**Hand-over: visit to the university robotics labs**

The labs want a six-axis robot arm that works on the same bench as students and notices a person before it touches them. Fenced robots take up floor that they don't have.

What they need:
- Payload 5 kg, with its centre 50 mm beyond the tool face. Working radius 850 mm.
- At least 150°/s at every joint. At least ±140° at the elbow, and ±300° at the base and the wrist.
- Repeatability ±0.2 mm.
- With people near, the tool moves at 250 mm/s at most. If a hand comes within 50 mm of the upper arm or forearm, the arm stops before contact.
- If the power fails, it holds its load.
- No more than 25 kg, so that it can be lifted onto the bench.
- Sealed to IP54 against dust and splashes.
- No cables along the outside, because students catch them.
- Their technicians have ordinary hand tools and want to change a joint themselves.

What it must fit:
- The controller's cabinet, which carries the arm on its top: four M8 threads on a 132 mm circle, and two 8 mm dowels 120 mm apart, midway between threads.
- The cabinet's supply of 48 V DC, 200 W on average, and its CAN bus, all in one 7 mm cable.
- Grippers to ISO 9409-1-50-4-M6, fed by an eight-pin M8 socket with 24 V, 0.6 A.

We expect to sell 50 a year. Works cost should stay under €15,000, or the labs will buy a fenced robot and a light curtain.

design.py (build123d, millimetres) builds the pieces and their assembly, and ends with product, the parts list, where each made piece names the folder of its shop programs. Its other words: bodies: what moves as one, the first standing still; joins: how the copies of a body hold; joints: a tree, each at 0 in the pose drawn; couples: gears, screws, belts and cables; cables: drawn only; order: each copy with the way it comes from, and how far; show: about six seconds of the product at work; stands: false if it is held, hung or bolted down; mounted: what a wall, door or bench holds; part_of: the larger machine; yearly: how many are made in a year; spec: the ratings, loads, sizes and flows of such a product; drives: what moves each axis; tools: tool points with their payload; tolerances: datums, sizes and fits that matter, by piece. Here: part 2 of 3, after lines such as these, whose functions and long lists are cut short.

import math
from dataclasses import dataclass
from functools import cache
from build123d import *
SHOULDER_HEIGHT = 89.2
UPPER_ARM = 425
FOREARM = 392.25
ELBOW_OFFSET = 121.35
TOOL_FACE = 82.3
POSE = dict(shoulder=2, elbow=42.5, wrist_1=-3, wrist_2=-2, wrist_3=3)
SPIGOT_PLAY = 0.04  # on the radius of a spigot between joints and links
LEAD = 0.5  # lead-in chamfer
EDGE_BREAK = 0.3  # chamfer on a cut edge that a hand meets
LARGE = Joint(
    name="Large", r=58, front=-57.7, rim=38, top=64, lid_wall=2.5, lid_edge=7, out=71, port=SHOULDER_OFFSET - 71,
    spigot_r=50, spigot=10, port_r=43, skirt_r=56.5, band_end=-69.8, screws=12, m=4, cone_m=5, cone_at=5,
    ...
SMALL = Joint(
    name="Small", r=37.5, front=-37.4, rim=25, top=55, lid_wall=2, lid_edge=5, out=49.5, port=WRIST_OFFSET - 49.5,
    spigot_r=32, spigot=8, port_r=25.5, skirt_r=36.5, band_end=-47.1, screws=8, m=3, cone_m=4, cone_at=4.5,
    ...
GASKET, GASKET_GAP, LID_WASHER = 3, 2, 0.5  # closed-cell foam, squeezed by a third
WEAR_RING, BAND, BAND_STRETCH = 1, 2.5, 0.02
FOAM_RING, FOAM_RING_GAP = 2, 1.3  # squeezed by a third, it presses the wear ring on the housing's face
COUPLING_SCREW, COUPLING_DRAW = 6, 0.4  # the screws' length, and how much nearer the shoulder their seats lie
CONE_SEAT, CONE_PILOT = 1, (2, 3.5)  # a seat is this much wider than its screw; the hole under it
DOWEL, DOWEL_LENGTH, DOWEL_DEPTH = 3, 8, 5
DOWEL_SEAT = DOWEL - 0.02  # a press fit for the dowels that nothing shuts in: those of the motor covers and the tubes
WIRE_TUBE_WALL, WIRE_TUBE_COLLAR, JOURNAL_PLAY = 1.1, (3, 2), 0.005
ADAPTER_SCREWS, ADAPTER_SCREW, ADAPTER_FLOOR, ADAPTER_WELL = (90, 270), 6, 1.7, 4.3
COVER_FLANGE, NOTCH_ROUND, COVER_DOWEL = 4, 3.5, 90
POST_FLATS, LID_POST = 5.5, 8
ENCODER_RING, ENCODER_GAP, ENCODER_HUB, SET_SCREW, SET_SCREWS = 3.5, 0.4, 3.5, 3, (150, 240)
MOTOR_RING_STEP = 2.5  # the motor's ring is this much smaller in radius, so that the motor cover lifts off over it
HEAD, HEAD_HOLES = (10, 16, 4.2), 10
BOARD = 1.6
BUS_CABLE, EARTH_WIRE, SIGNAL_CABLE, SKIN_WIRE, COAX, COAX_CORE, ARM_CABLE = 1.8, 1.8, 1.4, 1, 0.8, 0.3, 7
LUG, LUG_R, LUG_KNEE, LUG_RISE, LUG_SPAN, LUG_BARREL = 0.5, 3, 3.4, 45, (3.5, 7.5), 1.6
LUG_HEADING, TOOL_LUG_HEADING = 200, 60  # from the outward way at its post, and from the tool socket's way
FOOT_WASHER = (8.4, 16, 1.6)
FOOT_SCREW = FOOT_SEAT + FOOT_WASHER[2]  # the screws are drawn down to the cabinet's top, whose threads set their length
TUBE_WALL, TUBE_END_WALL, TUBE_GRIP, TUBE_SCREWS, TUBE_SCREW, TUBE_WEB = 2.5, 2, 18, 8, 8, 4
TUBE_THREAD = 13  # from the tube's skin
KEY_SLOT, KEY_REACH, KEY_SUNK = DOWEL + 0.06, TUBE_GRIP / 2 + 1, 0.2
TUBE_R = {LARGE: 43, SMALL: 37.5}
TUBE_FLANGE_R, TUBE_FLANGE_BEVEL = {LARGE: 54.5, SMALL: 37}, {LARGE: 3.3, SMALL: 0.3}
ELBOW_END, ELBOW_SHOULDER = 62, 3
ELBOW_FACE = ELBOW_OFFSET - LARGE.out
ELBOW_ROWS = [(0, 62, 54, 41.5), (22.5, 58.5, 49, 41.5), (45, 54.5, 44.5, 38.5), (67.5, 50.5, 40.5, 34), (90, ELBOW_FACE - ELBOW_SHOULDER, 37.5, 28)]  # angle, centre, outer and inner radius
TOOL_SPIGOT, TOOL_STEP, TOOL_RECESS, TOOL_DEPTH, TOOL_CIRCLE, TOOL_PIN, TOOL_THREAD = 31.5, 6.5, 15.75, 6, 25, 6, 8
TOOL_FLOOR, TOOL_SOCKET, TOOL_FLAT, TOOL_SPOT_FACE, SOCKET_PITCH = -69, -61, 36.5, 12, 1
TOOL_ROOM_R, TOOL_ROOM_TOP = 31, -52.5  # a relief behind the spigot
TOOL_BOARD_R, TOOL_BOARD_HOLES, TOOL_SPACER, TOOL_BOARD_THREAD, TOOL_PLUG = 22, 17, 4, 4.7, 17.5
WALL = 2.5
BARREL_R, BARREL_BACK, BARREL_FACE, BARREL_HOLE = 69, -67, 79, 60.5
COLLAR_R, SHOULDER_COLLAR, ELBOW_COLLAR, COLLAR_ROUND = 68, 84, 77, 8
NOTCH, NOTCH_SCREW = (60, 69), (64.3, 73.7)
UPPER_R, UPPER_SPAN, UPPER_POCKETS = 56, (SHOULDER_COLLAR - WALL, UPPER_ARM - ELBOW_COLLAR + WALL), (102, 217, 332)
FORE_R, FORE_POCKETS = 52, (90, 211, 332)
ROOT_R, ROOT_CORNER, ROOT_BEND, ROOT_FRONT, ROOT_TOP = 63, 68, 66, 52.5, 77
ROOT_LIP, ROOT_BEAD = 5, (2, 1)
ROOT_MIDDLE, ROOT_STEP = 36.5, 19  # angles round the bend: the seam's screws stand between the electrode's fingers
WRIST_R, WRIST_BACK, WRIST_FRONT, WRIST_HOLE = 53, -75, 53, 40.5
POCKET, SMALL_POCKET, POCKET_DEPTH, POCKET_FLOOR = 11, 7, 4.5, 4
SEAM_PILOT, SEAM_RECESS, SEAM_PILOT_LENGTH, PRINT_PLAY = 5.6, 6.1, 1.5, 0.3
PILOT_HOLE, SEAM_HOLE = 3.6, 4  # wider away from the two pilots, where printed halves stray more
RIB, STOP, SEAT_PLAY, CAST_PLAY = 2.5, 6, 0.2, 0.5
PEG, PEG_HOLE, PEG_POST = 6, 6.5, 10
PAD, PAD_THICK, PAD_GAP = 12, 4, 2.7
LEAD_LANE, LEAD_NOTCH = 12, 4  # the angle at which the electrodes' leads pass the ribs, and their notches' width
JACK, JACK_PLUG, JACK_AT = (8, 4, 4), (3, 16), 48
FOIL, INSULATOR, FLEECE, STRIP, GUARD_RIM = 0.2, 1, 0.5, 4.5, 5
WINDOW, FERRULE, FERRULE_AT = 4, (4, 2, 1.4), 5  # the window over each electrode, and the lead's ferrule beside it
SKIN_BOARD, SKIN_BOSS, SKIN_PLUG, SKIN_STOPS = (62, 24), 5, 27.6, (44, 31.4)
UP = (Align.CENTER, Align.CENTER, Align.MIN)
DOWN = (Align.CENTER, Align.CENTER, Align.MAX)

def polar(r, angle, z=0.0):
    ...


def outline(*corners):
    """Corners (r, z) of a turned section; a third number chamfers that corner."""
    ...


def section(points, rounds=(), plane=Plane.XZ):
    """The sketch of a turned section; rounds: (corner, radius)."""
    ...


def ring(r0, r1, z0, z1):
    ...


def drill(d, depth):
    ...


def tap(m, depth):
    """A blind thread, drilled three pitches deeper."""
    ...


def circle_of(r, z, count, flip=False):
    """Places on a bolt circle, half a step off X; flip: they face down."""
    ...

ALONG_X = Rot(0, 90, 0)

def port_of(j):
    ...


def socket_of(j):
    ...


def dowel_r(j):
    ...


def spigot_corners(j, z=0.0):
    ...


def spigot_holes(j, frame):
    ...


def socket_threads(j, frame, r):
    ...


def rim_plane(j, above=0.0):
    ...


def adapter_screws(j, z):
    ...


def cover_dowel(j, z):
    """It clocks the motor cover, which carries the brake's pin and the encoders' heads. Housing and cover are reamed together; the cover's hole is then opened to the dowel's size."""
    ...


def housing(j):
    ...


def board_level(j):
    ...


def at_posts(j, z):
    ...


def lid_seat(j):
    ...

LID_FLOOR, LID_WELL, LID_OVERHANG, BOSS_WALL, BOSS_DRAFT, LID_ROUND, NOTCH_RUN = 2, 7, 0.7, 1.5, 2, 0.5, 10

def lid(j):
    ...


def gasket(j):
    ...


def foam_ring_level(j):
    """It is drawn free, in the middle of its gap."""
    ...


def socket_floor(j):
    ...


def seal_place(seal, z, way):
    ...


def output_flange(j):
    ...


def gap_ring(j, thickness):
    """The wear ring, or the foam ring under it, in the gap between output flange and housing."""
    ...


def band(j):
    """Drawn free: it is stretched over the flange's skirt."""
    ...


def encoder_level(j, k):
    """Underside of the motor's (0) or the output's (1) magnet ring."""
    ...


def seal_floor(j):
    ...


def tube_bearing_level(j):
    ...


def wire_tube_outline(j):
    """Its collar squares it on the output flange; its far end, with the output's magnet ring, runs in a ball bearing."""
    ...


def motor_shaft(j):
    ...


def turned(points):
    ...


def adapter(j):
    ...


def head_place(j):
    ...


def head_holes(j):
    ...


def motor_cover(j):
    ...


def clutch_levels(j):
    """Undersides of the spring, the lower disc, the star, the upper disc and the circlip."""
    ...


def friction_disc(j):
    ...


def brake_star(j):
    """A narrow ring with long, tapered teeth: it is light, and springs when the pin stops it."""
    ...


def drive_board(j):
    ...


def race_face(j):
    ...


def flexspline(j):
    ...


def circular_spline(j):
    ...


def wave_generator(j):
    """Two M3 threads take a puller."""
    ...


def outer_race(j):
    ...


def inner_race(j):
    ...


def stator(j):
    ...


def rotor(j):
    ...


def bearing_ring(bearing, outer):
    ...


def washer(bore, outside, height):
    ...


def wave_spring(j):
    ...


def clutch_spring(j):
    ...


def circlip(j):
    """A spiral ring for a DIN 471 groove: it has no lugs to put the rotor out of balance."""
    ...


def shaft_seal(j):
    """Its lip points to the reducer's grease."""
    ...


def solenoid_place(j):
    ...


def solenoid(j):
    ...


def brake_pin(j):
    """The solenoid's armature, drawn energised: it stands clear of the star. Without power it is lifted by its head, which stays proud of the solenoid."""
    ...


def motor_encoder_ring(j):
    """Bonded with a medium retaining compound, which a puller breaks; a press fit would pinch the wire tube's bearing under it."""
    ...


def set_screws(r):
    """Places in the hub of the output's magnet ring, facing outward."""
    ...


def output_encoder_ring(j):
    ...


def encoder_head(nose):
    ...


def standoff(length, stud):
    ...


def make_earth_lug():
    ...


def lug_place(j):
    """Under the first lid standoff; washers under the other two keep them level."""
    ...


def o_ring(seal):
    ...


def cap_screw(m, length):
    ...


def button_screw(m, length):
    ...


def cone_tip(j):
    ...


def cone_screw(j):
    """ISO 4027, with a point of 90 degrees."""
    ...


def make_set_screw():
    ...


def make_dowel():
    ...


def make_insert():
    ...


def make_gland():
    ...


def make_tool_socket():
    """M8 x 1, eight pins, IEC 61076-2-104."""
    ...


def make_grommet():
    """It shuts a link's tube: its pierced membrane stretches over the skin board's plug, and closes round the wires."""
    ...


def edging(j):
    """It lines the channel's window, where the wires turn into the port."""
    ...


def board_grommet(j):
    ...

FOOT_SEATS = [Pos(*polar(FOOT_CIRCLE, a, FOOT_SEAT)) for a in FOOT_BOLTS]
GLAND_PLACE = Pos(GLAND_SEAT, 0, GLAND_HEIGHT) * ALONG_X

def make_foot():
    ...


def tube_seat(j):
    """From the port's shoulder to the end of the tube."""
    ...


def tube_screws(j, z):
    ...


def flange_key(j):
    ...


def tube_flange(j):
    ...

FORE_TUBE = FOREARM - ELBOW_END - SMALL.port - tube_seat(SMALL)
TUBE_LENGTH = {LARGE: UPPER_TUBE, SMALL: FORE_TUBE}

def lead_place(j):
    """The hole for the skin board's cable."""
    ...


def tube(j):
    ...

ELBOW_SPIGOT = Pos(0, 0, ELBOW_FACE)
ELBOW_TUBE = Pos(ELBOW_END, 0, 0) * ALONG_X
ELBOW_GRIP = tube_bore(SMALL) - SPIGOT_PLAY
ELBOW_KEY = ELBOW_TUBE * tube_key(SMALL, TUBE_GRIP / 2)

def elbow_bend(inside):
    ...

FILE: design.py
def make_elbow_bend():
    j, (_, _, outer, inner), end = LARGE, ELBOW_ROWS[0], ELBOW_ROWS[-1][3]
    with BuildPart() as part:
        add(elbow_bend(False))
        add(elbow_bend(True), mode=Mode.SUBTRACT)
        revolve(section(outline((inner, ELBOW_FACE), (inner, ELBOW_FACE - ELBOW_SHOULDER), (outer, ELBOW_FACE - ELBOW_SHOULDER), (outer, ELBOW_FACE),
                                *spigot_corners(j, ELBOW_FACE), (j.port_r, ELBOW_FACE))), Axis.Z)
        revolve(section(outline((end, 0), (ELBOW_GRIP, 0), (ELBOW_GRIP, TUBE_GRIP, 1), (end, TUBE_GRIP)), plane=Plane(ELBOW_TUBE * Rot(90, 0, 0))), Axis.X)
        spigot_holes(j, ELBOW_SPIGOT)
        with Locations(*[ELBOW_TUBE * p for p in tube_screws(SMALL, TUBE_GRIP / 2)]):
            drill(4, TUBE_THREAD)
        with Locations(ELBOW_KEY):
            drill(DOWEL_SEAT, TUBE_THREAD)
    return part.part


def tool_outline():
    j, face = SMALL, -TOOL_FACE
    return outline((0, face + TOOL_DEPTH), (TOOL_RECESS, face + TOOL_DEPTH), (TOOL_RECESS, face, LEAD), (TOOL_SPIGOT, face, 0.8), (TOOL_SPIGOT, face + TOOL_STEP),
                   (j.r, face + TOOL_STEP, 3), (j.r, -j.out, EDGE_BREAK), *spigot_corners(j, -j.out), (j.port_r, TOOL_FLOOR), (0, TOOL_FLOOR))


TOOL_SOCKET_PLACE = Pos(TOOL_FLAT, 0, TOOL_SOCKET) * ALONG_X
TOOL_BOARD_PLACES = [Pos(0, side * TOOL_BOARD_HOLES, TOOL_FLOOR) for side in (-1, 1)]
TOOL_LUG, TOOL_WASHER = [p * Pos(0, 0, TOOL_SPACER + BOARD) * Rot(0, 0, TOOL_LUG_HEADING) for p in TOOL_BOARD_PLACES]


def make_tool_flange():
    j = SMALL
    with BuildPart() as part:
        revolve(section(tool_outline()), Axis.Z)
        revolve(ring(j.port_r, TOOL_ROOM_R, TOOL_FLOOR, TOOL_ROOM_TOP), Axis.Z, mode=Mode.SUBTRACT)
        spigot_holes(j, socket_of(j))
        with Locations(*circle_of(TOOL_CIRCLE, -TOOL_FACE, 4, flip=True)):
            tap(6, TOOL_THREAD)
        with Locations(Pos(TOOL_CIRCLE, 0, -TOOL_FACE) * Rot(180, 0, 0)):
            drill(TOOL_PIN, TOOL_DEPTH)
        with Locations(TOOL_SOCKET_PLACE):
            Cylinder(TOOL_SPOT_FACE / 2, 2, align=UP, mode=Mode.SUBTRACT)
            drill(8, TOOL_FLAT - j.port_r + 1)
        with Locations(*TOOL_BOARD_PLACES):
            tap(3, TOOL_BOARD_THREAD)
    return part.part


def make_tool_board():
    with BuildPart() as part:
        Cylinder(TOOL_BOARD_R, BOARD, align=UP)
        with Locations(*[(0, side * TOOL_BOARD_HOLES, BOARD) for side in (-1, 1)]):
            drill(3.2, BOARD)
    return part.part


# ================================================================ shells
# Each pair parts at y = 0. The screws go in from the half with the pockets into brass inserts in the other.
def seam(x, z, side):
    """A place on the seam; its Z points into the half on that side."""
    return Pos(x, 0, z) * Rot(-90 * side, 0, 0)


def screw_pocket(side, x, z, d, heading=None):
    """The room for a seam screw's head. With a heading, from X toward Z, it is a notch that is open to the outside that way, and leaves no thin skin."""
    with BuildPart() as part:
        with BuildSketch(Plane(Pos(x, 0, z) * Rot(0, -(heading or 0), 0) * seam(0, 0, side)).offset(POCKET_FLOOR)):
            if heading is None:
                Circle(d / 2)
            else:
                SlotCenterPoint((d / 2, 0), (0, 0), d)
        extrude(amount=50)
    return part.part


def half_shell(outside, room, side, screws, pilots, pockets, openings=(), posts=(), seats=(), notched=()):
    """screws: (x, z, pocket diameter, and an open pocket's heading); pilots: the two screws that locate; posts: (place, size) that stand in the room;
    seats: ribs, stops and pegs, as far as they lie in the room; notched: screws that lie in corner notches."""
    with BuildPart() as hollow:
        add(room)
        for seat in seats:
            add(seat, mode=Mode.SUBTRACT)
        for x, z, d, *_ in screws:
            with Locations(seam(x, z, side) * Pos(0, 0, -1)):
                Cylinder(d / 2 + 1.6, 50 if pockets else 11, align=UP, mode=Mode.SUBTRACT)
        for x, z in notched:
            with Locations((math.copysign(NOTCH[0] + 8, x), side * (19 if pockets else 4.5), NOTCH[1] + 8)):
                Box(20, 40 if pockets else 11, 20, mode=Mode.SUBTRACT)
        for place, size in posts:
            with Locations(place):
                Box(size, size, 20, align=DOWN, mode=Mode.SUBTRACT)
    with BuildPart() as part:
        add(outside)
        add(hollow.part, mode=Mode.SUBTRACT)
        for opening in openings:
            add(opening, mode=Mode.SUBTRACT)
        split(bisect_by=Plane.XZ, keep=Keep.BOTTOM if side > 0 else Keep.TOP)
        if pockets:
            for place in screws:
                add(screw_pocket(side, *place), mode=Mode.SUBTRACT)
            for x, z in notched:
                with Locations((math.copysign(NOTCH[0] + 10, x), side * (POCKET_FLOOR + 25), NOTCH[1] + 10)):
                    Box(20, 50, 20, mode=Mode.SUBTRACT)
            with Locations(*[seam(*p[:2], side) for p in (*screws, *notched) if p not in pilots]):
                Cylinder(SEAM_HOLE / 2, 2 * POCKET_FLOOR, mode=Mode.SUBTRACT)
            with Locations(*[seam(*p[:2], side) for p in pilots]):
                Cylinder(SEAM_PILOT / 2, SEAM_PILOT_LENGTH, align=DOWN)
                Cylinder(PILOT_HOLE / 2, 2 * POCKET_FLOOR, mode=Mode.SUBTRACT)
        else:
            with Locations(*[seam(*p[:2], side) for p in pilots]):
                Cylinder(SEAM_RECESS / 2, SEAM_PILOT_LENGTH, align=UP, mode=Mode.SUBTRACT)
            with Locations(*[seam(*p[:2], side) for p in (*screws, *notched)]):
                Cylinder(2, SEAM_PILOT_LENGTH + 6, align=UP, mode=Mode.SUBTRACT)
    return part.part


def facing_axis(r, angle, z):
    """A place at radius r about Z that faces the axis."""
    return Rot(0, 0, angle) * Pos(r, 0, z) * Rot(0, -90, 0)


BARREL_MESH_ANGLE, BARREL_MESH_AT, BARREL_SCREW_AT = 132, 14, -43
BARREL_SCREWS = [(-(BARREL_R - 4), BARREL_SCREW_AT, SMALL_POCKET, 180), (69, BARREL_BACK + 4, SMALL_POCKET, 270)]
BARREL_NOTCHES = [(side * NOTCH_SCREW[0], NOTCH_SCREW[1]) for side in (-1, 1)]
COLLAR_RIB, FRONT_RIB, FRONT_RIB_START = 69.5, -56.5, 45  # on the tube's flange, and on the housing beside the band
LID_STOP, LID_STOP_AT, LID_STOPS = 8, 44, (45, 165)  # beside the lid's screws


def barrel_pads(side):
    return [facing_axis(LARGE.r + PAD_GAP, side * angle, z) for angle, z in ((68, -47), (BARREL_MESH_ANGLE, BARREL_SCREW_AT), (BARREL_MESH_ANGLE, 3))]


@cache
def barrel_form(shoulder, wall):
    r, face, back, collar = BARREL_R - wall, BARREL_FACE - wall, BARREL_BACK + wall, COLLAR_R - wall
    end = (SHOULDER_COLLAR if shoulder else ELBOW_COLLAR) - 0.8 * wall
    bevel = (2.5 if shoulder else 5) - 0.6 * wall
    with BuildPart() as part:
        revolve(section(outline((0, back), (r, back, bevel), (r, face), (0, face)), [] if wall else [((r, face), 2)]), Axis.Z)
        revolve(section([(0, 0), (end, 0), (end, collar), (0, collar)], [((end, collar), COLLAR_ROUND - wall)] if shoulder else [], plane=Plane.XY), Axis.X)
        split(bisect_by=Plane.XY.offset(back), keep=Keep.TOP)
    return part.part


def rod(r, x0, x1):
    with BuildPart() as part:
        with Locations(Pos(x0, 0, 0) * ALONG_X):
            Cylinder(r, x1 - x0, align=UP)
    return part.part


def disc(r, z0, z1):
    return turned([(0, z0), (r, z0), (r, z1), (0, z1)])


def lane(x, r, side):
    """A place on the leads' way along a link; its Z faces the link's axis."""
    return Rot(side * LEAD_LANE, 0, 0) * Pos(x, side * r, 0) * Rot(90 * side, 0, 0)


def lead_notches(x, r, length):
    with BuildPart() as part:
        with Locations(*[lane(x, r, side) for side in (-1, 1)]):
            Box(length, LEAD_NOTCH, r / 2, align=UP)
    return part.part


def rib(x, seat_r, notch_r):
    """It stands round a link's axis from x on, and is notched for the leads."""
    with BuildPart() as part:
        revolve(section([(x, seat_r), (x + RIB, seat_r), (x + RIB, 2 * seat_r + 10), (x, 2 * seat_r + 10)], plane=Plane.XY), Axis.X)
        add(lead_notches(x + RIB / 2, notch_r, RIB), mode=Mode.SUBTRACT)
    return part.part


@cache
def barrel_seats():
    """Two ribs hold the shell off the band; the stops on the lid hold it off the link that turns behind it."""
    seat = LARGE.r + CAST_PLAY
    with BuildPart() as front_rib:
        revolve(section([(seat, FRONT_RIB), (BARREL_R, FRONT_RIB), (BARREL_R, FRONT_RIB + RIB), (seat, FRONT_RIB + RIB)], plane=Plane.XZ.rotated((0, 0, FRONT_RIB_START))),
                Axis.Z, 360 - 2 * FRONT_RIB_START)
    with BuildPart() as stops:
        with Locations(*[polar(LID_STOP_AT, side * a, LARGE.top + PRINT_PLAY) for a in LID_STOPS for side in (-1, 1)]):
            Cylinder(LID_STOP / 2, BARREL_FACE - LARGE.top, align=UP)
    return [rib(COLLAR_RIB, TUBE_FLANGE_R[LARGE] + PRINT_PLAY, TUBE_FLANGE_R[LARGE] + 5), front_rib.part, stops.part]


def jack_place(side):
    return lane(JACK_AT, COLLAR_R - WALL - 1, side)


def barrel_shell(shoulder, pockets):
    side = (-1 if shoulder else 1) * (1 if pockets else -1)
    end = SHOULDER_COLLAR if shoulder else ELBOW_COLLAR
    openings = [disc(BARREL_HOLE, BARREL_BACK - 1, BARREL_BACK + WALL + 0.5), rod(UPPER_R + PRINT_PLAY, end - WALL - 0.5, end + 1)]
    posts = [*[(p, PAD) for p in barrel_pads(side)], (facing_axis(LARGE.r + CAST_PLAY, side * BARREL_MESH_ANGLE, BARREL_MESH_AT), STOP), (jack_place(side), JACK[0])]
    return half_shell(barrel_form(shoulder, 0), barrel_form(shoulder, WALL), side, BARREL_SCREWS, BARREL_NOTCHES, pockets, openings, posts, barrel_seats(), BARREL_NOTCHES)


@dataclass(frozen=True)
class Sleeve:
    r: float
    tube_r: float
    pockets: tuple
    tube_end: float
    near_rib: float
    mesh_length: float

    @property
    def pitch(self):
        return (self.pockets[1] - self.pockets[0]) / 5

    @property
    def screws(self):
        return [(x, side * (self.r - POCKET_DEPTH), POCKET) for x in self.pockets for side in (-1, 1)]

    @property
    def pilots(self):
        return self.screws[2:4]

    def pads(self, side):
        reach = (self.mesh_length + PAD) / 2 + 1
        return [ALONG_X * facing_axis(self.tube_r + PAD_GAP, side * angle, self.pockets[1] + way * reach) for way in (-1, 1) for angle in (42, 138)]

    @property
    def peg_at(self):
        return self.tube_end - TUBE_GRIP / 2

    @property
    def board(self):
        """The skin board lies in the half with the inserts, its parts toward the tube."""
        return Pos(self.board_at, self.r - WALL - SKIN_BOSS, 0) * Rot(90, 0, 0)

    @property
    def board_at(self):
        return self.pockets[1] + 1.5 * self.pitch

    @property
    def lead_at(self):
        """Where the board's cable comes out of the tube."""
        return self.board_at + SKIN_BOARD[0] / 2 + 9


UPPER_SLEEVE = Sleeve(UPPER_R, TUBE_R[LARGE], UPPER_POCKETS, tube_end=UPPER_ARM - LARGE.port - tube_seat(LARGE), near_rib=93, mesh_length=196)
FORE_SLEEVE = Sleeve(FORE_R, TUBE_R[SMALL], FORE_POCKETS, tube_end=ELBOW_END + FORE_TUBE, near_rib=83, mesh_length=208)
SKIN_HOLES = [Pos(way * 12, 0, 0) for way in (-1, 1)]


def sleeve_seats(sleeve, side):
    """A rib at each end, a peg in the tube against turning and sliding, and round the skin board four stops that meet the tube before its parts do."""
    seat = sleeve.tube_r + SEAT_PLAY
    with BuildPart() as posts:
        with Locations(seam(sleeve.peg_at, 0, side)):
            Box(PEG_POST, PEG_POST, sleeve.r, align=UP)
        if side > 0:
            with Locations(seam(sleeve.board_at, 0, side)), GridLocations(*SKIN_STOPS, 2, 2):
                Cylinder(STOP / 2, sleeve.r, align=UP)
        add(rod(seat, 0, sleeve.tube_end), mode=Mode.SUBTRACT)
        with Locations(seam(sleeve.peg_at, 0, side) * Pos(0, 0, sleeve.tube_r - TUBE_END_WALL + SEAT_PLAY)):
            Cylinder(PEG / 2, STOP, align=UP)
        chamfer(posts.faces().filter_by(Plane.XZ).sort_by(Axis.Y)[0 if side > 0 else -1].edges(), 0.3)
    return [*[rib(x, seat, sleeve.r - WALL - 1) for x in (sleeve.near_rib, sleeve.peg_at + PEG_POST / 2)], posts.part]


def sleeve_half(sleeve, outside, room, pockets, screws=(), openings=()):
    side = -1 if pockets else 1
    posts = [(p, PAD) for p in sleeve.pads(side)] + [(sleeve.board * p, 8) for p in SKIN_HOLES if not pockets]
    with BuildPart() as part:
        add(half_shell(outside, room, side, [*sleeve.screws, *screws], sleeve.pilots, pockets, openings, posts, sleeve_seats(sleeve, side)))
        if not pockets:
            with Locations(*[sleeve.board * p for p in SKIN_HOLES]):
                drill(4, 5.5)
    return part.part


def upper_sleeve(pockets):
    """At the elbow it reaches over the tube's flange; the barrel's leads leave there by a groove and a slot under the collar."""
    (start, end), bore = UPPER_SPAN, TUBE_FLANGE_R[LARGE] + PRINT_PLAY
    openings = [rod(bore, end - WALL - 0.5, end + 1), lead_notches(end, bore + 0.1, 16), lead_notches(end, UPPER_R + 1, 2 * WALL)]
    return sleeve_half(UPPER_SLEEVE, rod(UPPER_R, start, end), rod(UPPER_R - WALL, start - 1, end + 1), pockets, openings=openings)


@cache
def forearm_form(wall):
    r, back, front = WRIST_R - wall, WRIST_BACK + wall, WRIST_FRONT - wall
    with BuildPart() as part:
        revolve(section([(FOREARM, back), (FOREARM + r, back), (FOREARM + r, front), (FOREARM, front)], [((FOREARM + r, back), 6 - wall), ((FOREARM + r, front), 6 - wall)]),
                Axis((FOREARM, 0, 0), (0, 0, 1)))
        add(rod(FORE_R - wall, ROOT_TOP - wall, FOREARM))
    return part.part


WRIST_MESH_ANGLE, WRIST_MESH_AT = 48, -11
WRIST_SCREWS = [(FOREARM + WRIST_R - 4, WRIST_MESH_AT, SMALL_POCKET, 0)]


def root_bead(play):
    """The bead on the root shell's lip, or with play its groove in the sleeve."""
    (length, height), end = ROOT_BEAD, ROOT_TOP + ROOT_LIP
    return rod(FORE_R - WALL - PRINT_PLAY + height + play, end - length - play, end + play)


def forearm_shell(pockets):
    opening = disc(WRIST_HOLE, WRIST_FRONT - WALL - 1, WRIST_FRONT + 1).moved(Pos(FOREARM, 0, 0))
    return sleeve_half(FORE_SLEEVE, forearm_form(0), forearm_form(WALL), pockets, WRIST_SCREWS, [opening, root_bead(0.2)])


def root_bend(wall):
    return ROOT_BEND - 0.4 * wall


@cache
def root_form(wall):
    """A quarter bend of D section, with a faceted shoulder that runs into the sleeve and a lip inside it. Inside, its cheeks are flat for the electrodes."""
    r, front, bend = ROOT_R - wall, ROOT_FRONT - wall, root_bend(wall)
    corner = r if wall else ROOT_CORNER
    lip = FORE_R - WALL - PRINT_PLAY - wall
    neck = lip if wall else FORE_R
    with BuildSketch(Plane.YZ.offset(bend)) as dee:
        with BuildLine():
            ThreePointArc((-r, 0), (0, -r), (r, 0))
            Polyline((r, 0), (corner, front), (-corner, front), (-r, 0))
        make_face()
    with BuildSketch(Plane.YZ.offset(bend)) as deep_dee:
        with BuildLine():
            reach = r + (corner - r) * (bend - 1) / front
            ThreePointArc((-r, 0), (0, -r), (r, 0))
            Polyline((r, 0), (reach, bend - 1), (-reach, bend - 1), (-r, 0))
        make_face()
    with BuildSketch(Plane.YZ.offset(ROOT_TOP)) as mouth:
        with BuildLine():
            for start, sweep in ((180, 180), (0, 45), (45, 90), (135, 45)):
                CenterArc((0, 0), neck, start, sweep)
        make_face()
    with BuildPart() as part:
        revolve(deep_dee.sketch, Axis((bend, 0, bend), (0, 1, 0)), 90)
        split(bisect_by=Plane.XY.offset(front), keep=Keep.BOTTOM)
        loft([dee.sketch, mouth.sketch], ruled=True)
        add(rod(lip, ROOT_TOP, ROOT_TOP + ROOT_LIP + wall))
        if not wall:
            add(root_bead(0))
    return part.part


ROOT_SCREWS = [ROOT_MIDDLE + k * ROOT_STEP for k in (-1, 0, 1)]
ROOT_SEAM = [(ROOT_BEND - (ROOT_BEND + ROOT_R - 4) * math.sin(math.radians(a)), ROOT_BEND - (ROOT_BEND + ROOT_R - 4) * math.cos(math.radians(a)), SMALL_POCKET, 270 - a)
             for a in ROOT_SCREWS]
ROOT_PILOTS = ROOT_SEAM[::2]


def root_shell(pockets):
    """Its opening is located on the rim of the elbow's output flange, which turns with it; a ledge hooks under that rim, and a rib seats on the forearm's tube."""
    rim, ledge, bore = LARGE.r + 0.5 + PRINT_PLAY, ELBOW_FACE - SEAT_PLAY, ELBOW_ROWS[0][2] + 2 * CAST_PLAY
    opening = turned([(0, ledge - RIB - 1), (bore, ledge - RIB - 1), (bore, ledge), (rim, ledge), (rim, ROOT_FRONT + 1), (0, ROOT_FRONT + 1)])
    seats = [disc(ROOT_R, ledge - RIB, ROOT_FRONT), rib(ELBOW_END + 0.5, TUBE_R[SMALL] + SEAT_PLAY, FORE_R)]
    return half_shell(root_form(0), root_form(WALL), -1 if pockets else 1, ROOT_SEAM, ROOT_PILOTS, pockets, [opening], seats=seats)


# Each panel of the skin has three layers, bonded into its shell: a grid as electrode, a sheet of foam, and a closed guard that the skin board drives at the electrode's voltage.
# The guard is shielding fleece, plated with copper and nickel, 0.1 ohm a square: a closed foil would crease, and weigh on the arm.
# It reaches past the electrode and hides the arm's metal: a barrel's shell that gives 0.5 mm adds 0.03 pF, where a hand at 50 mm adds 0.33 pF.
# A window in foam and guard lays the electrode bare. The lead is anchored beside it: its screen is soldered in a ferrule, which is bonded to the guard with silver epoxy.
# Its core runs on to the electrode, and is soldered there with tin-bismuth, which spares foam and shell.
@dataclass(frozen=True)
class Layer:
    """depth: from the shell's wall."""
    name: str
    material: str
    finish: str
    depth: float
    thick: float


ELECTRODE = Layer("electrode", "copper", "copper", 0, FOIL)
INSULATION = Layer("insulator", "foam", "black foam", FOIL, INSULATOR)
GUARD = Layer("guard", "fabric", "grey fabric", FOIL + INSULATOR, FLEECE)
LAYERS = (ELECTRODE, INSULATION, GUARD)
PANEL = GUARD.depth + GUARD.thick


@dataclass(frozen=True)
class Mesh:
    """A panel inside a shell of radius r about Z, to both sides of X. Its electrode is strips a step apart, tied by two bridges.
    window: its angle and height; boss: from what angle, and how far up and down, both edges are notched for a screw's boss; holes: for posts and pads.
    An area is given from and to what angle, from and to what height."""
    r: float
    spread: float
    length: float
    count: int
    step: float
    window: tuple
    boss: tuple = ()
    holes: tuple = ()

    def area(self, angle, z, width, height):
        half = math.degrees(width / 2 / self.r)
        return angle - half, angle + half, z - height / 2, z + height / 2

    def patches(self, layer):
        if layer is not ELECTRODE:
            return [(-self.spread, self.spread, -self.length / 2, self.length / 2)]
        last = (self.count - 1) / 2 * self.step
        return [*[(-last, last, z - STRIP / 2, z + STRIP / 2) for z in (-self.length / 3, self.length / 3)],
                *[self.area(k * self.step - last, 0, STRIP, self.length - 2 * GUARD_RIM) for k in range(self.count)]]

    def cuts(self, layer):
        areas = [] if layer is ELECTRODE else [self.area(*self.window, WINDOW, WINDOW), *self.holes]
        if self.boss:
            start, end, reach = self.boss[0], self.spread + 1, self.boss[1] + GUARD_RIM * (layer is ELECTRODE)
            areas += [(start, end, -reach, reach), (-end, -start, -reach, reach)]
        return areas

    @property
    def lead(self):
        """The window's place on the guard; its X points along the panel's Z."""
        return facing_axis(self.r - PANEL, *self.window)


POST_HOLE, STOP_HOLE = (5.7, 5), (13, 23.5, 4)  # angles, and half the height


def sleeve_mesh(sleeve):
    board, (post, post_half), (near, far, stop_half) = sleeve.board_at - sleeve.pockets[1], POST_HOLE, STOP_HOLE
    posts = [(-post, post, z - post_half, z + post_half) for z in (board + p.position.X for p in SKIN_HOLES)]
    stops = [(*angles, z - stop_half, z + stop_half) for z in (board - SKIN_STOPS[0] / 2, board + SKIN_STOPS[0] / 2) for angles in ((near, far), (-far, -near))]
    return Mesh(sleeve.r - WALL, spread=89, length=sleeve.mesh_length, count=10, step=18, window=(-45, -42), boss=(53, 8.5), holes=(*posts, *stops))


UPPER_MESH, FORE_MESH = sleeve_mesh(UPPER_SLEEVE), sleeve_mesh(FORE_SLEEVE)
BARREL_MESH = Mesh(BARREL_R - WALL, spread=47.5, length=99, count=6, step=16.4, window=(0, 33), holes=((-POST_HOLE[0], POST_HOLE[0], -17.7, 3.7),))
WRIST_MESH = Mesh(WRIST_R - WALL, spread=47, length=111, count=6, step=15.4, window=(0, -37), boss=(17.5, 6.5))


def rolled_panel(mesh, layer):
    outer, inner = mesh.r - layer.depth, mesh.r - layer.depth - layer.thick
    with BuildPart() as part:
        for areas, over, mode in ((mesh.patches(layer), 0, Mode.ADD), (mesh.cuts(layer), 1, Mode.SUBTRACT)):
            for start, end, low, high in areas:
                corners = [(inner - over, low), (outer + over, low), (outer + over, high), (inner - over, high)]
                revolve(section(corners, plane=Plane.XZ.rotated((0, 0, start))), Axis.Z, end - start, mode=mode)
    return part.part


FACE_RINGS, WRIST_FACE_RINGS, FACE_RIM, FACE_EDGE = (53, 35, 17), (40, 26, 12), 7, 0.5


def face_window(rings):
    return Pos(0, (rings[0] + rings[1]) / 2)


def face_panel(rings, layer):
    """A half disc under a barrel's flat face; its electrode is half rings on a spine."""
    with BuildPart() as part:
        with BuildSketch():
            if layer is ELECTRODE:
                for r in rings:
                    Circle(r + STRIP / 2)
                    Circle(r - STRIP / 2, mode=Mode.SUBTRACT)
                with Locations((0, rings[-1])):
                    Rectangle(STRIP, rings[0] - rings[-1], align=(Align.CENTER, Align.MIN))
            else:
                Circle(rings[0] + FACE_RIM)
                with Locations(face_window(rings)):
                    Rectangle(WINDOW, WINDOW, mode=Mode.SUBTRACT)
                if rings is FACE_RINGS:  # it clears the corner notches and the stops, in either half
                    Rectangle(2 * (NOTCH[0] - WALL), 2 * BARREL_R, mode=Mode.INTERSECT)
                    with Locations(*[polar(LID_STOP_AT, angle) for a in LID_STOPS for angle in (a, 180 - a)]):
                        Circle(LID_STOP / 2 + 0.5, mode=Mode.SUBTRACT)
            split(bisect_by=Plane.XZ.offset(-FACE_EDGE - GUARD_RIM * (layer is ELECTRODE)), keep=Keep.BOTTOM)
        extrude(amount=layer.thick)
    return part.part


# The root's panel is a fan on the shell's cheek, about the bend's axis, with four fingers that follow the wall round to the seam.
FAN_FINGERS = [(k - 1.5) * ROOT_STEP for k in range(4)]
FAN_BRIDGE, FAN_SPOKE, FAN_WRAP, FAN_RIM = 60, 34, 85, 2.5


def finger_width(layer):
    return STRIP + 2 * FAN_RIM * (layer is not ELECTRODE)


def fan_face(layer, reach):
    half, foot = finger_width(layer) / 2, root_bend(WALL) - 1
    starts = [FAN_BRIDGE - half if a in FAN_FINGERS[::3] else FAN_SPOKE + STRIP / 2 - half for a in FAN_FINGERS]
    corner = lambda k, x, side: tuple((Rot(0, 0, FAN_FINGERS[k]) * Pos(x, side * half)).position)[:2]
    with BuildSketch() as sketch:
        if layer is ELECTRODE:
            Circle(FAN_BRIDGE + half)
            Circle(FAN_BRIDGE - half, mode=Mode.SUBTRACT)
            Polygon((0, 0), *[polar(2 * FAN_BRIDGE, a)[:2] for a in FAN_FINGERS[::3]], align=None, mode=Mode.INTERSECT)
        else:
            Polygon(*[corner(k, foot, side) for k in range(4) for side in (-1, 1)], *[corner(k, starts[k], side) for k, side in ((3, 1), (2, 1), (2, -1), (1, 1), (1, -1), (0, -1))], align=None)
            with Locations((FAN_BRIDGE, 0)):
                Rectangle(WINDOW, WINDOW, mode=Mode.SUBTRACT)
        for a, start in zip(FAN_FINGERS, starts):
            with Locations(Rot(0, 0, a) * Pos(start, 0)):
                Rectangle(reach - start, 2 * half, align=(Align.MIN, Align.CENTER))
    return sketch.sketch


def finger_radius(layer):
    return ROOT_R - WALL - layer.depth

def finger_wrap(layer):
    return FAN_WRAP - math.degrees(FAN_RIM / finger_radius(layer)) * (layer is ELECTRODE)


def root_panel(layer):
    with BuildPart() as part:
        extrude(fan_face(layer, root_bend(WALL)), amount=layer.thick)
        for a in FAN_FINGERS:
            with BuildSketch(Plane.YZ.rotated((0, 0, a)).offset(root_bend(WALL))):
                Rectangle(finger_width(layer), layer.thick, align=(Align.CENTER, Align.MIN))
            revolve(axis=Axis(polar(root_bend(WALL), a, finger_radius(layer)), polar(1, a - 90)), revolution_arc=finger_wrap(layer))
    return part.part


def make_lead_ferrule():
    with BuildPart() as part:
        Box(*FERRULE, align=UP)
        fillet(part.edges().filter_by(Axis.X).group_by(Axis.Z)[-1], FERRULE[2] / 2)
        with Locations(Pos(0, 0, FERRULE[2] / 2) * ALONG_X):
            Cylinder(COAX / 2 + 0.05, FERRULE[0], mode=Mode.SUBTRACT)
    return part.part


def make_lead_jack():
    """With the lead's plug in it."""
    with BuildPart() as part:
        Box(*JACK, align=UP)
        with Locations(Pos(0, 0, JACK[2] / 2) * ALONG_X):
            Cylinder(JACK_PLUG[0] / 2, JACK_PLUG[1])
    return part.part


def make_foam_pad():
    with BuildPart() as part:
        with BuildSketch():
            RectangleRounded(PAD, PAD, 2)
        extrude(amount=PAD_THICK)
    return part.part


def make_skin_board():
    with BuildPart() as part:
        with BuildSketch():
            RectangleRounded(*SKIN_BOARD, 2)
            with Locations(*SKIN_HOLES):
                Circle(1.6, mode=Mode.SUBTRACT)
        extrude(amount=BOARD)
    return part.part


# ================================================================ the made pieces of both joint sizes, and the shells
def make_large_housing(): return housing(LARGE)
def make_large_lid(): return lid(LARGE)
def make_large_lid_gasket(): return gasket(LARGE)
def make_large_output_flange(): return output_flange(LARGE)
def make_large_wear_ring(): return gap_ring(LARGE, WEAR_RING)
def make_large_foam_ring(): return gap_ring(LARGE, FOAM_RING)
def make_large_band(): return band(LARGE)
def make_large_wire_tube(): return turned(wire_tube_outline(LARGE))
def make_large_motor_shaft(): return motor_shaft(LARGE)
def make_large_adapter_plate(): return adapter(LARGE)
def make_large_motor_cover(): return motor_cover(LARGE)
def make_large_friction_disc(): return friction_disc(LARGE)
def make_large_brake_star(): return brake_star(LARGE)
def make_large_drive_board(): return drive_board(LARGE)
def make_small_housing(): return housing(SMALL)
def make_small_lid(): return lid(SMALL)
def make_small_lid_gasket(): return gasket(SMALL)
def make_small_output_flange(): return output_flange(SMALL)
def make_small_wear_ring(): return gap_ring(SMALL, WEAR_RING)
def make_small_foam_ring(): return gap_ring(SMALL, FOAM_RING)
def make_small_band(): return band(SMALL)
def make_small_wire_tube(): return turned(wire_tube_outline(SMALL))
def make_small_motor_shaft(): return motor_shaft(SMALL)
def make_small_adapter_plate(): return adapter(SMALL)
def make_small_motor_cover(): return motor_cover(SMALL)
def make_small_friction_disc(): return friction_disc(SMALL)
def make_small_brake_star(): return brake_star(SMALL)
def make_small_drive_board(): return drive_board(SMALL)
def make_upper_tube(): return tube(LARGE)
def make_forearm_tube(): return tube(SMALL)
def make_upper_tube_flange(): return tube_flange(LARGE)
def make_forearm_tube_flange(): return tube_flange(SMALL)
def make_upper_sleeve_right(): return upper_sleeve(pockets=True)
def make_upper_sleeve_left(): return upper_sleeve(pockets=False)
def make_shoulder_shell_right(): return barrel_shell(shoulder=True, pockets=True)
def make_shoulder_shell_left(): return barrel_shell(shoulder=True, pockets=False)
def make_elbow_shell_right(): return barrel_shell(shoulder=False, pockets=True)
def make_elbow_shell_left(): return barrel_shell(shoulder=False, pockets=False)
def make_root_shell_right(): return root_shell(pockets=True)
def make_root_shell_left(): return root_shell(pockets=False)
def make_forearm_shell_right(): return forearm_shell(pockets=True)
def make_forearm_shell_left(): return forearm_shell(pockets=False)
def make_upper_arm_electrode(): return rolled_panel(UPPER_MESH, ELECTRODE)
def make_upper_arm_insulator(): return rolled_panel(UPPER_MESH, INSULATION)
def make_upper_arm_guard(): return rolled_panel(UPPER_MESH, GUARD)
def make_forearm_electrode(): return rolled_panel(FORE_MESH, ELECTRODE)
def make_forearm_insulator(): return rolled_panel(FORE_MESH, INSULATION)
def make_forearm_guard(): return rolled_panel(FORE_MESH, GUARD)
def make_barrel_electrode(): return rolled_panel(BARREL_MESH, ELECTRODE)
def make_barrel_insulator(): return rolled_panel(BARREL_MESH, INSULATION)
def make_barrel_guard(): return rolled_panel(BARREL_MESH, GUARD)
def make_wrist_electrode(): return rolled_panel(WRIST_MESH, ELECTRODE)
def make_wrist_insulator(): return rolled_panel(WRIST_MESH, INSULATION)
def make_wrist_guard(): return rolled_panel(WRIST_MESH, GUARD)
def make_face_electrode(): return face_panel(FACE_RINGS, ELECTRODE)
def make_face_insulator(): return face_panel(FACE_RINGS, INSULATION)
def make_face_guard(): return face_panel(FACE_RINGS, GUARD)
def make_wrist_face_electrode(): return face_panel(WRIST_FACE_RINGS, ELECTRODE)
def make_wrist_face_insulator(): return face_panel(WRIST_FACE_RINGS, INSULATION)
def make_wrist_face_guard(): return face_panel(WRIST_FACE_RINGS, GUARD)
def make_root_electrode(): return root_panel(ELECTRODE)
def make_root_insulator(): return root_panel(INSULATION)
def make_root_guard(): return root_panel(GUARD)


# ================================================================ where everything stands
def turn(angle):
    return Rot(0, 0, angle)


def plug(j):
    """From a housing's frame to that of the output flange that sits on its port."""
    return port_of(j) * Pos(0, 0, j.out)


FOOT = turn(-90)
OUT_1 = J1 = FOOT * Pos(0, 0, SHOULDER_HEIGHT)
OUT_2 = J1 * plug(LARGE)
J2 = OUT_2 * turn(180 + POSE["shoulder"])
J3 = J2 * Pos(UPPER_ARM, 0, 0) * turn(180)
OUT_3 = J3 * turn(180 + POSE["elbow"])
FORE = OUT_3 * Pos(0, 0, -ELBOW_OFFSET)
J4 = FORE * Pos(FOREARM, 0, 0) * Rot(0, 180, 0)
OUT_4 = J4 * turn(180 + POSE["wrist_1"])
J5 = OUT_4 * plug(SMALL).inverse()
OUT_5 = J5 * turn(180 + POSE["wrist_2"])
J6 = OUT_5 * plug(SMALL).inverse()
OUT_6 = J6 * turn(180 + POSE["wrist_3"])

HOUSINGS = {LARGE: (J1, J2, J3), SMALL: (J4, J5, J6)}
OUTPUTS = {LARGE: (OUT_1, OUT_2, OUT_3), SMALL: (OUT_4, OUT_5, OUT_6)}
TUBE_FLANGES = {LARGE: (J2 * port_of(LARGE), J3 * port_of(LARGE)), SMALL: (J4 * port_of(SMALL),)}
TUBES = {LARGE: J2 * port_of(LARGE) * Pos(0, 0, tube_seat(LARGE)), SMALL: FORE * ELBOW_TUBE}


def fixed(j, *places):
    return [frame * place for frame in HOUSINGS[j] for place in places or [Pos()]]


def turning(j, *places):
    return [frame * place for frame in OUTPUTS[j] for place in places or [Pos()]]


def both(places):
    """The places that a function gives for a size, in all six housings."""
    return [p for j in (LARGE, SMALL) for p in fixed(j, *places(j))]


def couplings(j):
    """Frame and outer radius of each socket: the output flanges, then the tube flanges."""
    return [(p, j.skirt_r) for p in turning(j, socket_of(j))] + [(p, TUBE_FLANGE_R[j]) for p in TUBE_FLANGES[j]]


def coupling_screws(j):
    apex = j.spigot_r - SPIGOT_PLAY - (j.cone_m + CONE_SEAT) / 2 + COUPLING_DRAW
    return [p for frame, _ in couplings(j) for p in socket_threads(j, frame, apex + cone_tip(j) + COUPLING_SCREW)]


def bearing_places(j):
    return fixed(j, Pos(0, 0, j.front_bearing), Pos(0, 0, j.rear_bearing))


def in_clutch(j, *layers):
    return fixed(j, *[Pos(0, 0, clutch_levels(j)[k]) for k in layers])


def put(places, piece):
    return [place * piece for place in places]


# Dowels: nine in the couplings, four in the tubes' ends and six under the motor covers
TUBE_KEYS = [*[frame * flange_key(j) for j in (LARGE, SMALL) for frame in TUBE_FLANGES[j]], FORE * ELBOW_KEY]
DOWELS = [*[frame * Pos(dowel_r(j), 0, j.spigot - DOWEL_DEPTH) for j in (LARGE, SMALL) for frame, _ in couplings(j)],
          *[key * Pos(0, 0, -KEY_SUNK - DOWEL_LENGTH) for key in TUBE_KEYS], *both(lambda j: [cover_dowel(j, j.floor + COVER_FLANGE - DOWEL_LENGTH)])]
TUBE_SCREW_PLACES = [TUBES[j] * p for j in (LARGE, SMALL) for z in (TUBE_GRIP / 2, TUBE_LENGTH[j] - TUBE_GRIP / 2) for p in tube_screws(j, z)]
SET_SCREW_PLACES = both(lambda j: [Pos(0, 0, encoder_level(j, 1)) * p for p in set_screws(j.wire_r - JOURNAL_PLAY + SET_SCREW)])
GROMMETS = [TUBES[j] * lead_place(j) for j in (LARGE, SMALL)]
# Each pair of shells: its name, frame, the side of its pockets, its screws, and those of them that have a pilot
SHELLS = [("Upper sleeve", J2, -1, UPPER_SLEEVE.screws, UPPER_SLEEVE.pilots), ("Shoulder shell", J2, -1, BARREL_SCREWS + BARREL_NOTCHES, BARREL_NOTCHES),
          ("Elbow shell", J3, 1, BARREL_SCREWS + BARREL_NOTCHES, BARREL_NOTCHES), ("Root shell", FORE, -1, ROOT_SEAM, ROOT_PILOTS),
          ("Forearm shell", FORE, -1, FORE_SLEEVE.screws + WRIST_SCREWS, FORE_SLEEVE.pilots)]
SEAM_PLACES = [frame * seam(x, z, side) for _, frame, side, screws, _ in SHELLS for x, z, *_ in screws]
SEAM_INSERTS = [frame * seam(*p[:2], side) * Pos(0, 0, -SEAM_PILOT_LENGTH * (p in pilots)) for _, frame, side, screws, pilots in SHELLS for p in screws]
SKIN_BOARDS = [J2 * UPPER_SLEEVE.board, FORE * FORE_SLEEVE.board]
SKIN_SCREWS = [board * p for board in SKIN_BOARDS for p in SKIN_HOLES]
# Pads and electrodes: the right half of each pair, then the left
PADS = [frame * p for frame, pads, side in ((J2, UPPER_SLEEVE.pads, -1), (J2, barrel_pads, -1), (J3, barrel_pads, 1), (FORE, FORE_SLEEVE.pads, -1)) for s in (side, -side) for p in pads(s)]
BARRELS = [(frame, s) for frame, side in ((J2, -1), (J3, 1)) for s in (side, -side)]
JACKS = [frame * jack_place(s) for frame, s in BARRELS]
ROLLED_PANELS = {
    "Upper arm": [J2 * Pos(UPPER_POCKETS[1], 0, 0) * ALONG_X * turn(90 * s) for s in (-1, 1)],
    "Forearm": [FORE * Pos(FORE_POCKETS[1], 0, 0) * ALONG_X * turn(90 * s) for s in (-1, 1)],
    "Barrel": [frame * Pos(0, 0, BARREL_MESH_AT) * turn(BARREL_MESH_ANGLE * s) for frame, s in BARRELS],
    "Wrist": [FORE * Pos(FOREARM, 0, WRIST_MESH_AT) * turn(WRIST_MESH_ANGLE * s) for s in (-1, 1)]}
FLAT_PANELS = {
    "Face": [frame * Pos(0, 0, BARREL_FACE - WALL) * Rot(180, 0, 0) * turn(90 + 90 * s) for frame, s in BARRELS],
    "Wrist face": [FORE * Pos(FOREARM, 0, WRIST_BACK + WALL) * turn(90 - 90 * s) for s in (-1, 1)],
    "Root": [FORE * Pos(root_bend(WALL), s * (ROOT_R - WALL), root_bend(WALL)) * Rot(0, 90 + ROOT_MIDDLE, 0) * Rot(90 * s, 0, 0) for s in (-1, 1)]}


def windows(name, *places):
    """For each copy of a panel, the places of its window from which a lead leaves along X."""
    return {(name, number): [frame * p for p in places] for number, frame in enumerate({**ROLLED_PANELS, **FLAT_PANELS}[name], 1)}


# A barrel's or wrist's window has a second lead, on which its face's panel hangs.
WINDOWS = {**windows("Upper arm", UPPER_MESH.lead), **windows("Forearm", FORE_MESH.lead),
           **windows("Barrel", BARREL_MESH.lead * turn(180), BARREL_MESH.lead), **windows("Wrist", WRIST_MESH.lead, WRIST_MESH.lead * turn(180)),
           **windows("Face", face_window(FACE_RINGS) * Pos(0, 0, PANEL) * turn(90)), **windows("Wrist face", face_window(WRIST_FACE_RINGS) * Pos(0, 0, PANEL) * turn(90)),
           **{("Root", number): [frame * Pos(FAN_BRIDGE, 0, PANEL) * turn(90 * s)] for number, (frame, s) in enumerate(zip(FLAT_PANELS["Root"], (-1, 1)), 1)}}
FERRULES = [(panel, place * Pos(FERRULE_AT, 0, 0)) for panel, places in WINDOWS.items() for place in places]


def panels(name, layer):
    return ROLLED_PANELS.get(name) or [p * Pos(0, 0, layer.depth) for p in FLAT_PANELS[name]]


if __name__ == "__main__":
    L, S = LARGE, SMALL
    assembly = Compound(children=[
        FOOT * make_foot(),  # Foot-1
        FOOT * GLAND_PLACE * make_gland(),  # Cable gland-1
        *put([FOOT * p for p in FOOT_SEATS], washer(*FOOT_WASHER)),  # Foot washer
        *put([FOOT * p * Pos(0, 0, FOOT_WASHER[2]) for p in FOOT_SEATS], cap_screw(8, FOOT_SCREW)),  # Foot screw
        *put(fixed(L), make_large_housing()),  # Large housing
        *put(fixed(L), edging(L)),  # Large grommet strip
        *put(fixed(L), stator(L)),  # Large stator
        *put(fixed(L), rotor(L)),  # Large rotor
        *put(fixed(L), make_large_motor_shaft()),  # Large motor shaft
        *put(bearing_places(L), bearing_ring(L.bearing, outer=False)),  # Large bearing inner ring
        *put(bearing_places(L), bearing_ring(L.bearing, outer=True)),  # Large bearing outer ring
        *put(turning(L, Pos(0, 0, tube_bearing_level(L))), bearing_ring(L.tube_bearing, outer=False)),  # Large tube bearing inner ring
        *put(fixed(L, Pos(0, 0, tube_bearing_level(L))), bearing_ring(L.tube_bearing, outer=True)),  # Large tube bearing outer ring
        *put(fixed(L, Pos(0, 0, L.rear_bearing + L.bearing[2])), wave_spring(L)),  # Large wave spring
        *put(fixed(L), make_large_adapter_plate()),  # Large adapter plate
        *put(fixed(L, seal_place(L.seal, L.gear_back, 1)), o_ring(L.seal)),  # Large O-ring
        *put(fixed(L), flexspline(L)),  # Large flexspline
        *put(fixed(L), wave_generator(L)),  # Large wave generator
        *put(turning(L), circular_spline(L)),  # Large circular spline
        *put(fixed(L), outer_race(L)),  # Large crossed roller outer ring
        *put(turning(L), inner_race(L)),  # Large crossed roller inner ring
        *put(fixed(L, *circle_of(L.gear_circle, race_face(L), L.screws, flip=True)), cap_screw(L.m, L.gear_screw)),  # Large reducer screw
        *put(turning(L), make_large_output_flange()),  # Large output flange
        *put(turning(L, *circle_of(L.out_circle, socket_floor(L), L.out_screws, flip=True)), cap_screw(L.m, L.out_screw)),  # Large flange screw
        *put(turning(L), make_large_wire_tube()),  # Large wire tube
        *put(turning(L, Pos(0, 0, seal_floor(L))), shaft_seal(L)),  # Large shaft seal
        *put(turning(L, seal_place(L.flange_seal, L.gear_face, -1)), o_ring(L.flange_seal)),  # Large flange O-ring
        *put(turning(L, Pos(0, 0, foam_ring_level(L))), make_large_foam_ring()),  # Large foam ring
        *put(turning(L, Pos(0, 0, L.front - WEAR_RING)), make_large_wear_ring()),  # Large wear ring
        *put(turning(L), make_large_band()),  # Large band
        *put(coupling_screws(L), cone_screw(L)),  # Large coupling screw
        *put(in_clutch(L, 0), clutch_spring(L)),  # Large clutch spring
        *put(in_clutch(L, 1, 3), make_large_friction_disc()),  # Large friction disc
        *put(in_clutch(L, 2), make_large_brake_star()),  # Large brake star
        *put(in_clutch(L, 4), circlip(L)),  # Large circlip
        *put(fixed(L), make_large_motor_cover()),  # Large motor cover
        *put(fixed(L, solenoid_place(L)), solenoid(L)),  # Large brake solenoid
        *put(fixed(L, solenoid_place(L)), brake_pin(L)),  # Large brake pin
        *put(fixed(L, Pos(0, 0, encoder_level(L, 0))), motor_encoder_ring(L)),  # Large motor encoder ring
        *put(fixed(L, Pos(0, 0, encoder_level(L, 1))), output_encoder_ring(L)),  # Large output encoder ring
        *put(fixed(L, *at_posts(L, L.floor + COVER_FLANGE)), standoff(L.post, 10)),  # Large board standoff
        *put(fixed(L, Pos(0, 0, board_level(L))), make_large_drive_board()),  # Large drive board
        *put(fixed(L, Pos(0, 0, board_level(L) + BOARD)), board_grommet(L)),  # Large board grommet
        *put(fixed(L, rim_plane(L).location), make_large_lid_gasket()),  # Large lid gasket
        *put(fixed(L), make_large_lid()),  # Large lid
        *put(fixed(S), make_small_housing()),  # Small housing
        *put(fixed(S), edging(S)),  # Small grommet strip
        *put(fixed(S), stator(S)),  # Small stator
        *put(fixed(S), rotor(S)),  # Small rotor
        *put(fixed(S), make_small_motor_shaft()),  # Small motor shaft
        *put(bearing_places(S), bearing_ring(S.bearing, outer=False)),  # Small bearing inner ring
        *put(bearing_places(S), bearing_ring(S.bearing, outer=True)),  # Small bearing outer ring
        *put(turning(S, Pos(0, 0, tube_bearing_level(S))), bearing_ring(S.tube_bearing, outer=False)),  # Small tube bearing inner ring
        *put(fixed(S, Pos(0, 0, tube_bearing_level(S))), bearing_ring(S.tube_bearing, outer=True)),  # Small tube bearing outer ring
        *put(fixed(S, Pos(0, 0, S.rear_bearing + S.bearing[2])), wave_spring(S)),  # Small wave spring
        *put(fixed(S), make_small_adapter_plate()),  # Small adapter plate
        *put(fixed(S, seal_place(S.seal, S.gear_back, 1)), o_ring(S.seal)),  # Small O-ring
        *put(fixed(S), flexspline(S)),  # Small flexspline
        *put(fixed(S), wave_generator(S)),  # Small wave generator
        *put(turning(S), circular_spline(S)),  # Small circular spline
        *put(fixed(S), outer_race(S)),  # Small crossed roller outer ring
        *put(turning(S), inner_race(S)),  # Small crossed roller inner ring
        *put(fixed(S, *circle_of(S.gear_circle, race_face(S), S.screws, flip=True)), cap_screw(S.m, S.gear_screw)),  # Small reducer screw
        *put(turning(S), make_small_output_flange()),  # Small output flange
        *put(turning(S, *circle_of(S.out_circle, socket_floor(S), S.out_screws, flip=True)), cap_screw(S.m, S.out_screw)),  # Small flange screw
        *put(turning(S), make_small_wire_tube()),  # Small wire tube
        *put(turning(S, Pos(0, 0, seal_floor(S))), shaft_seal(S)),  # Small shaft seal
        *put(turning(S, seal_place(S.flange_seal, S.gear_face, -1)), o_ring(S.flange_seal)),  # Small flange O-ring
        *put(turning(S, Pos(0, 0, foam_ring_level(S))), make_small_foam_ring()),  # Small foam ring
        *put(turning(S, Pos(0, 0, S.front - WEAR_RING)), make_small_wear_ring()),  # Small wear ring
        *put(turning(S), make_small_band()),  # Small band
        *put(coupling_screws(S), cone_screw(S)),  # Small coupling screw
        *put(in_clutch(S, 0), clutch_spring(S)),  # Small clutch spring
        *put(in_clutch(S, 1, 3), make_small_friction_disc()),  # Small friction disc
        *put(in_clutch(S, 2), make_small_brake_star()),  # Small brake star
        *put(in_clutch(S, 4), circlip(S)),  # Small circlip
        *put(fixed(S), make_small_motor_cover()),  # Small motor cover
        *put(fixed(S, solenoid_place(S)), solenoid(S)),  # Small brake solenoid
        *put(fixed(S, solenoid_place(S)), brake_pin(S)),  # Small brake pin
        *put(fixed(S, Pos(0, 0, encoder_level(S, 0))), motor_encoder_ring(S)),  # Small motor encoder ring
        *put(fixed(S, Pos(0, 0, encoder_level(S, 1))), output_encoder_ring(S)),  # Small output encoder ring
        *put(fixed(S, *at_posts(S, S.floor + COVER_FLANGE)), standoff(S.post, 10)),  # Small board standoff
        *put(fixed(S, Pos(0, 0, board_level(S))), make_small_drive_board()),  # Small drive board
        *put(fixed(S, Pos(0, 0, board_level(S) + BOARD)), board_grommet(S)),  # Small board grommet
        *put(fixed(S, rim_plane(S).location), make_small_lid_gasket()),  # Small lid gasket
        *put(fixed(S), make_small_lid()),  # Small lid
        *put(both(lambda j: adapter_screws(j, j.seat - ADAPTER_FLOOR)), cap_screw(2, ADAPTER_SCREW)),  # Adapter screw
        *put(SET_SCREW_PLACES, make_set_screw()),  # Encoder set screw
        *put(both(lambda j: [head_place(j)]), encoder_head(MOTOR_RING_STEP)),  # Motor encoder head
        *put(both(lambda j: [head_place(j) * Pos(0, 0, HEAD[2])]), encoder_head(0)),  # Encoder head
        *put(both(lambda j: [p * Pos(0, 0, 2 * HEAD[2]) for p in head_holes(j)]), cap_screw(2, 12)),  # Encoder screw
        *put([*both(lambda j: [lug_place(j)]), OUT_6 * TOOL_LUG], make_earth_lug()),  # Earth lug
        *put([*both(lambda j: at_posts(j, board_level(j) + BOARD)[1:]), OUT_6 * TOOL_WASHER], washer(3.2, 7, LUG)),  # Board washer
        *put(both(lambda j: at_posts(j, board_level(j) + BOARD + LUG)), standoff(LID_POST, 6)),  # Lid standoff
        *put(both(lambda j: at_posts(j, lid_seat(j) + LID_FLOOR)), washer(3.2, 6, LID_WASHER)),  # Lid washer
        *put(both(lambda j: at_posts(j, lid_seat(j) + LID_FLOOR + LID_WASHER)), cap_screw(3, 8)),  # Lid screw
        *put(DOWELS, make_dowel()),  # Dowel
        *put(TUBE_FLANGES[L], make_upper_tube_flange()),  # Upper tube flange
        TUBES[L] * make_upper_tube(),  # Upper tube-1
        FORE * make_elbow_bend(),  # Elbow bend-1
        TUBES[S] * make_forearm_tube(),  # Forearm tube-1
        *put(TUBE_FLANGES[S], make_forearm_tube_flange()),  # Forearm tube flange
        *put(TUBE_SCREW_PLACES, button_screw(4, TUBE_SCREW)),  # Tube screw with thread lock
        *put(GROMMETS, make_grommet()),  # Grommet
        OUT_6 * make_tool_flange(),  # Tool flange-1
        OUT_6 * TOOL_SOCKET_PLACE * make_tool_socket(),  # Tool socket-1
        *put([OUT_6 * p for p in TOOL_BOARD_PLACES], washer(3.2, 6, TOOL_SPACER)),  # Spacer
        OUT_6 * Pos(0, 0, TOOL_FLOOR + TOOL_SPACER) * make_tool_board(),  # Tool board-1
        *put([OUT_6 * p * Pos(0, 0, TOOL_SPACER + BOARD + LUG) for p in TOOL_BOARD_PLACES], cap_screw(3, 10)),  # Tool board screw
        J2 * make_upper_sleeve_right(),  # Upper sleeve right-1
        J2 * make_upper_sleeve_left(),  # Upper sleeve left-1
        J2 * make_shoulder_shell_right(),  # Shoulder shell right-1
        J2 * make_shoulder_shell_left(),  # Shoulder shell left-1
        J3 * make_elbow_shell_right(),  # Elbow shell right-1
        J3 * make_elbow_shell_left(),  # Elbow shell left-1
        FORE * make_root_shell_right(),  # Root shell right-1
        FORE * make_root_shell_left(),  # Root shell left-1
        FORE * make_forearm_shell_right(),  # Forearm shell right-1
        FORE * make_forearm_shell_left(),  # Forearm shell left-1
        *put([p * Pos(0, 0, POCKET_FLOOR) for p in SEAM_PLACES], cap_screw(3, 10)),  # Shell screw
        *put(SEAM_INSERTS + SKIN_SCREWS, make_insert()),  # Insert
        *put(PADS, make_foam_pad()),  # Foam pad
        *put(panels("Upper arm", ELECTRODE), make_upper_arm_electrode()),  # Upper arm electrode
        *put(panels("Upper arm", INSULATION), make_upper_arm_insulator()),  # Upper arm insulator
        *put(panels("Upper arm", GUARD), make_upper_arm_guard()),  # Upper arm guard
        *put(panels("Forearm", ELECTRODE), make_forearm_electrode()),  # Forearm electrode
        *put(panels("Forearm", INSULATION), make_forearm_insulator()),  # Forearm insulator
        *put(panels("Forearm", GUARD), make_forearm_guard()),  # Forearm guard
        *put(panels("Barrel", ELECTRODE), make_barrel_electrode()),  # Barrel electrode
        *put(panels("Barrel", INSULATION), make_barrel_insulator()),  # Barrel insulator
        *put(panels("Barrel", GUARD), make_barrel_guard()),  # Barrel guard
        *put(panels("Face", ELECTRODE), make_face_electrode()),  # Face electrode
        *put(panels("Face", INSULATION), make_face_insulator()),  # Face insulator
        *put(panels("Face", GUARD), make_face_guard()),  # Face guard
        *put(panels("Wrist", ELECTRODE), make_wrist_electrode()),  # Wrist electrode
        *put(panels("Wrist", INSULATION), make_wrist_insulator()),  # Wrist insulator
        *put(panels("Wrist", GUARD), make_wrist_guard()),  # Wrist guard
        *put(panels("Wrist face", ELECTRODE), make_wrist_face_electrode()),  # Wrist face electrode
        *put(panels("Wrist face", INSULATION), make_wrist_face_insulator()),  # Wrist face insulator
        *put(panels("Wrist face", GUARD), make_wrist_face_guard()),  # Wrist face guard
        *put(panels("Root", ELECTRODE), make_root_electrode()),  # Root electrode
        *put(panels("Root", INSULATION), make_root_insulator()),  # Root insulator
        *put(panels("Root", GUARD), make_root_guard()),  # Root guard
        *put([place for _, place in FERRULES], make_lead_ferrule()),  # Lead ferrule
        *put(JACKS, make_lead_jack()),  # Lead jack
        *put(SKIN_BOARDS, make_skin_board()),  # Skin board
        *put([p * Pos(0, 0, BOARD) for p in SKIN_SCREWS], button_screw(3, 6)),  # Skin board screw
    ])


# ================================================================ product
AXES = ("base", "shoulder", "elbow", "wrist 1", "wrist 2", "wrist 3")
LINKS = ("foot", "turret", "upper arm", "forearm", "first wrist link", "second wrist link", "tool end")
MODULES = [(j, k) for j in (LARGE, SMALL) for k in range(3)]
CARRIER = (1, 2, 2, 3, 4, 5)  # the link that holds each module's housing
DRIVEN = (0, 1, 3, 4, 5, 6)  # and the one on its output
BLUE, PALE_BLUE, GREY, BRIGHT, BLACK = "#62bdea paint", "#8cc3e4 plastic", "#4d4948 paint", "aluminium", "black rubber"
ALUMINIUM, CASTING, STEEL = "aluminium 6061-T6", "aluminium A356", "alloy steel 42CrMo4"


def point(frame, x=0, y=0, z=0):
    return [round(v, 3) for v in (frame * Pos(x, y, z)).position]


def way(frame, x=0, y=0, z=1):
    return [round(v, 6) for v in (frame * Pos(x, y, z)).position - frame.position]
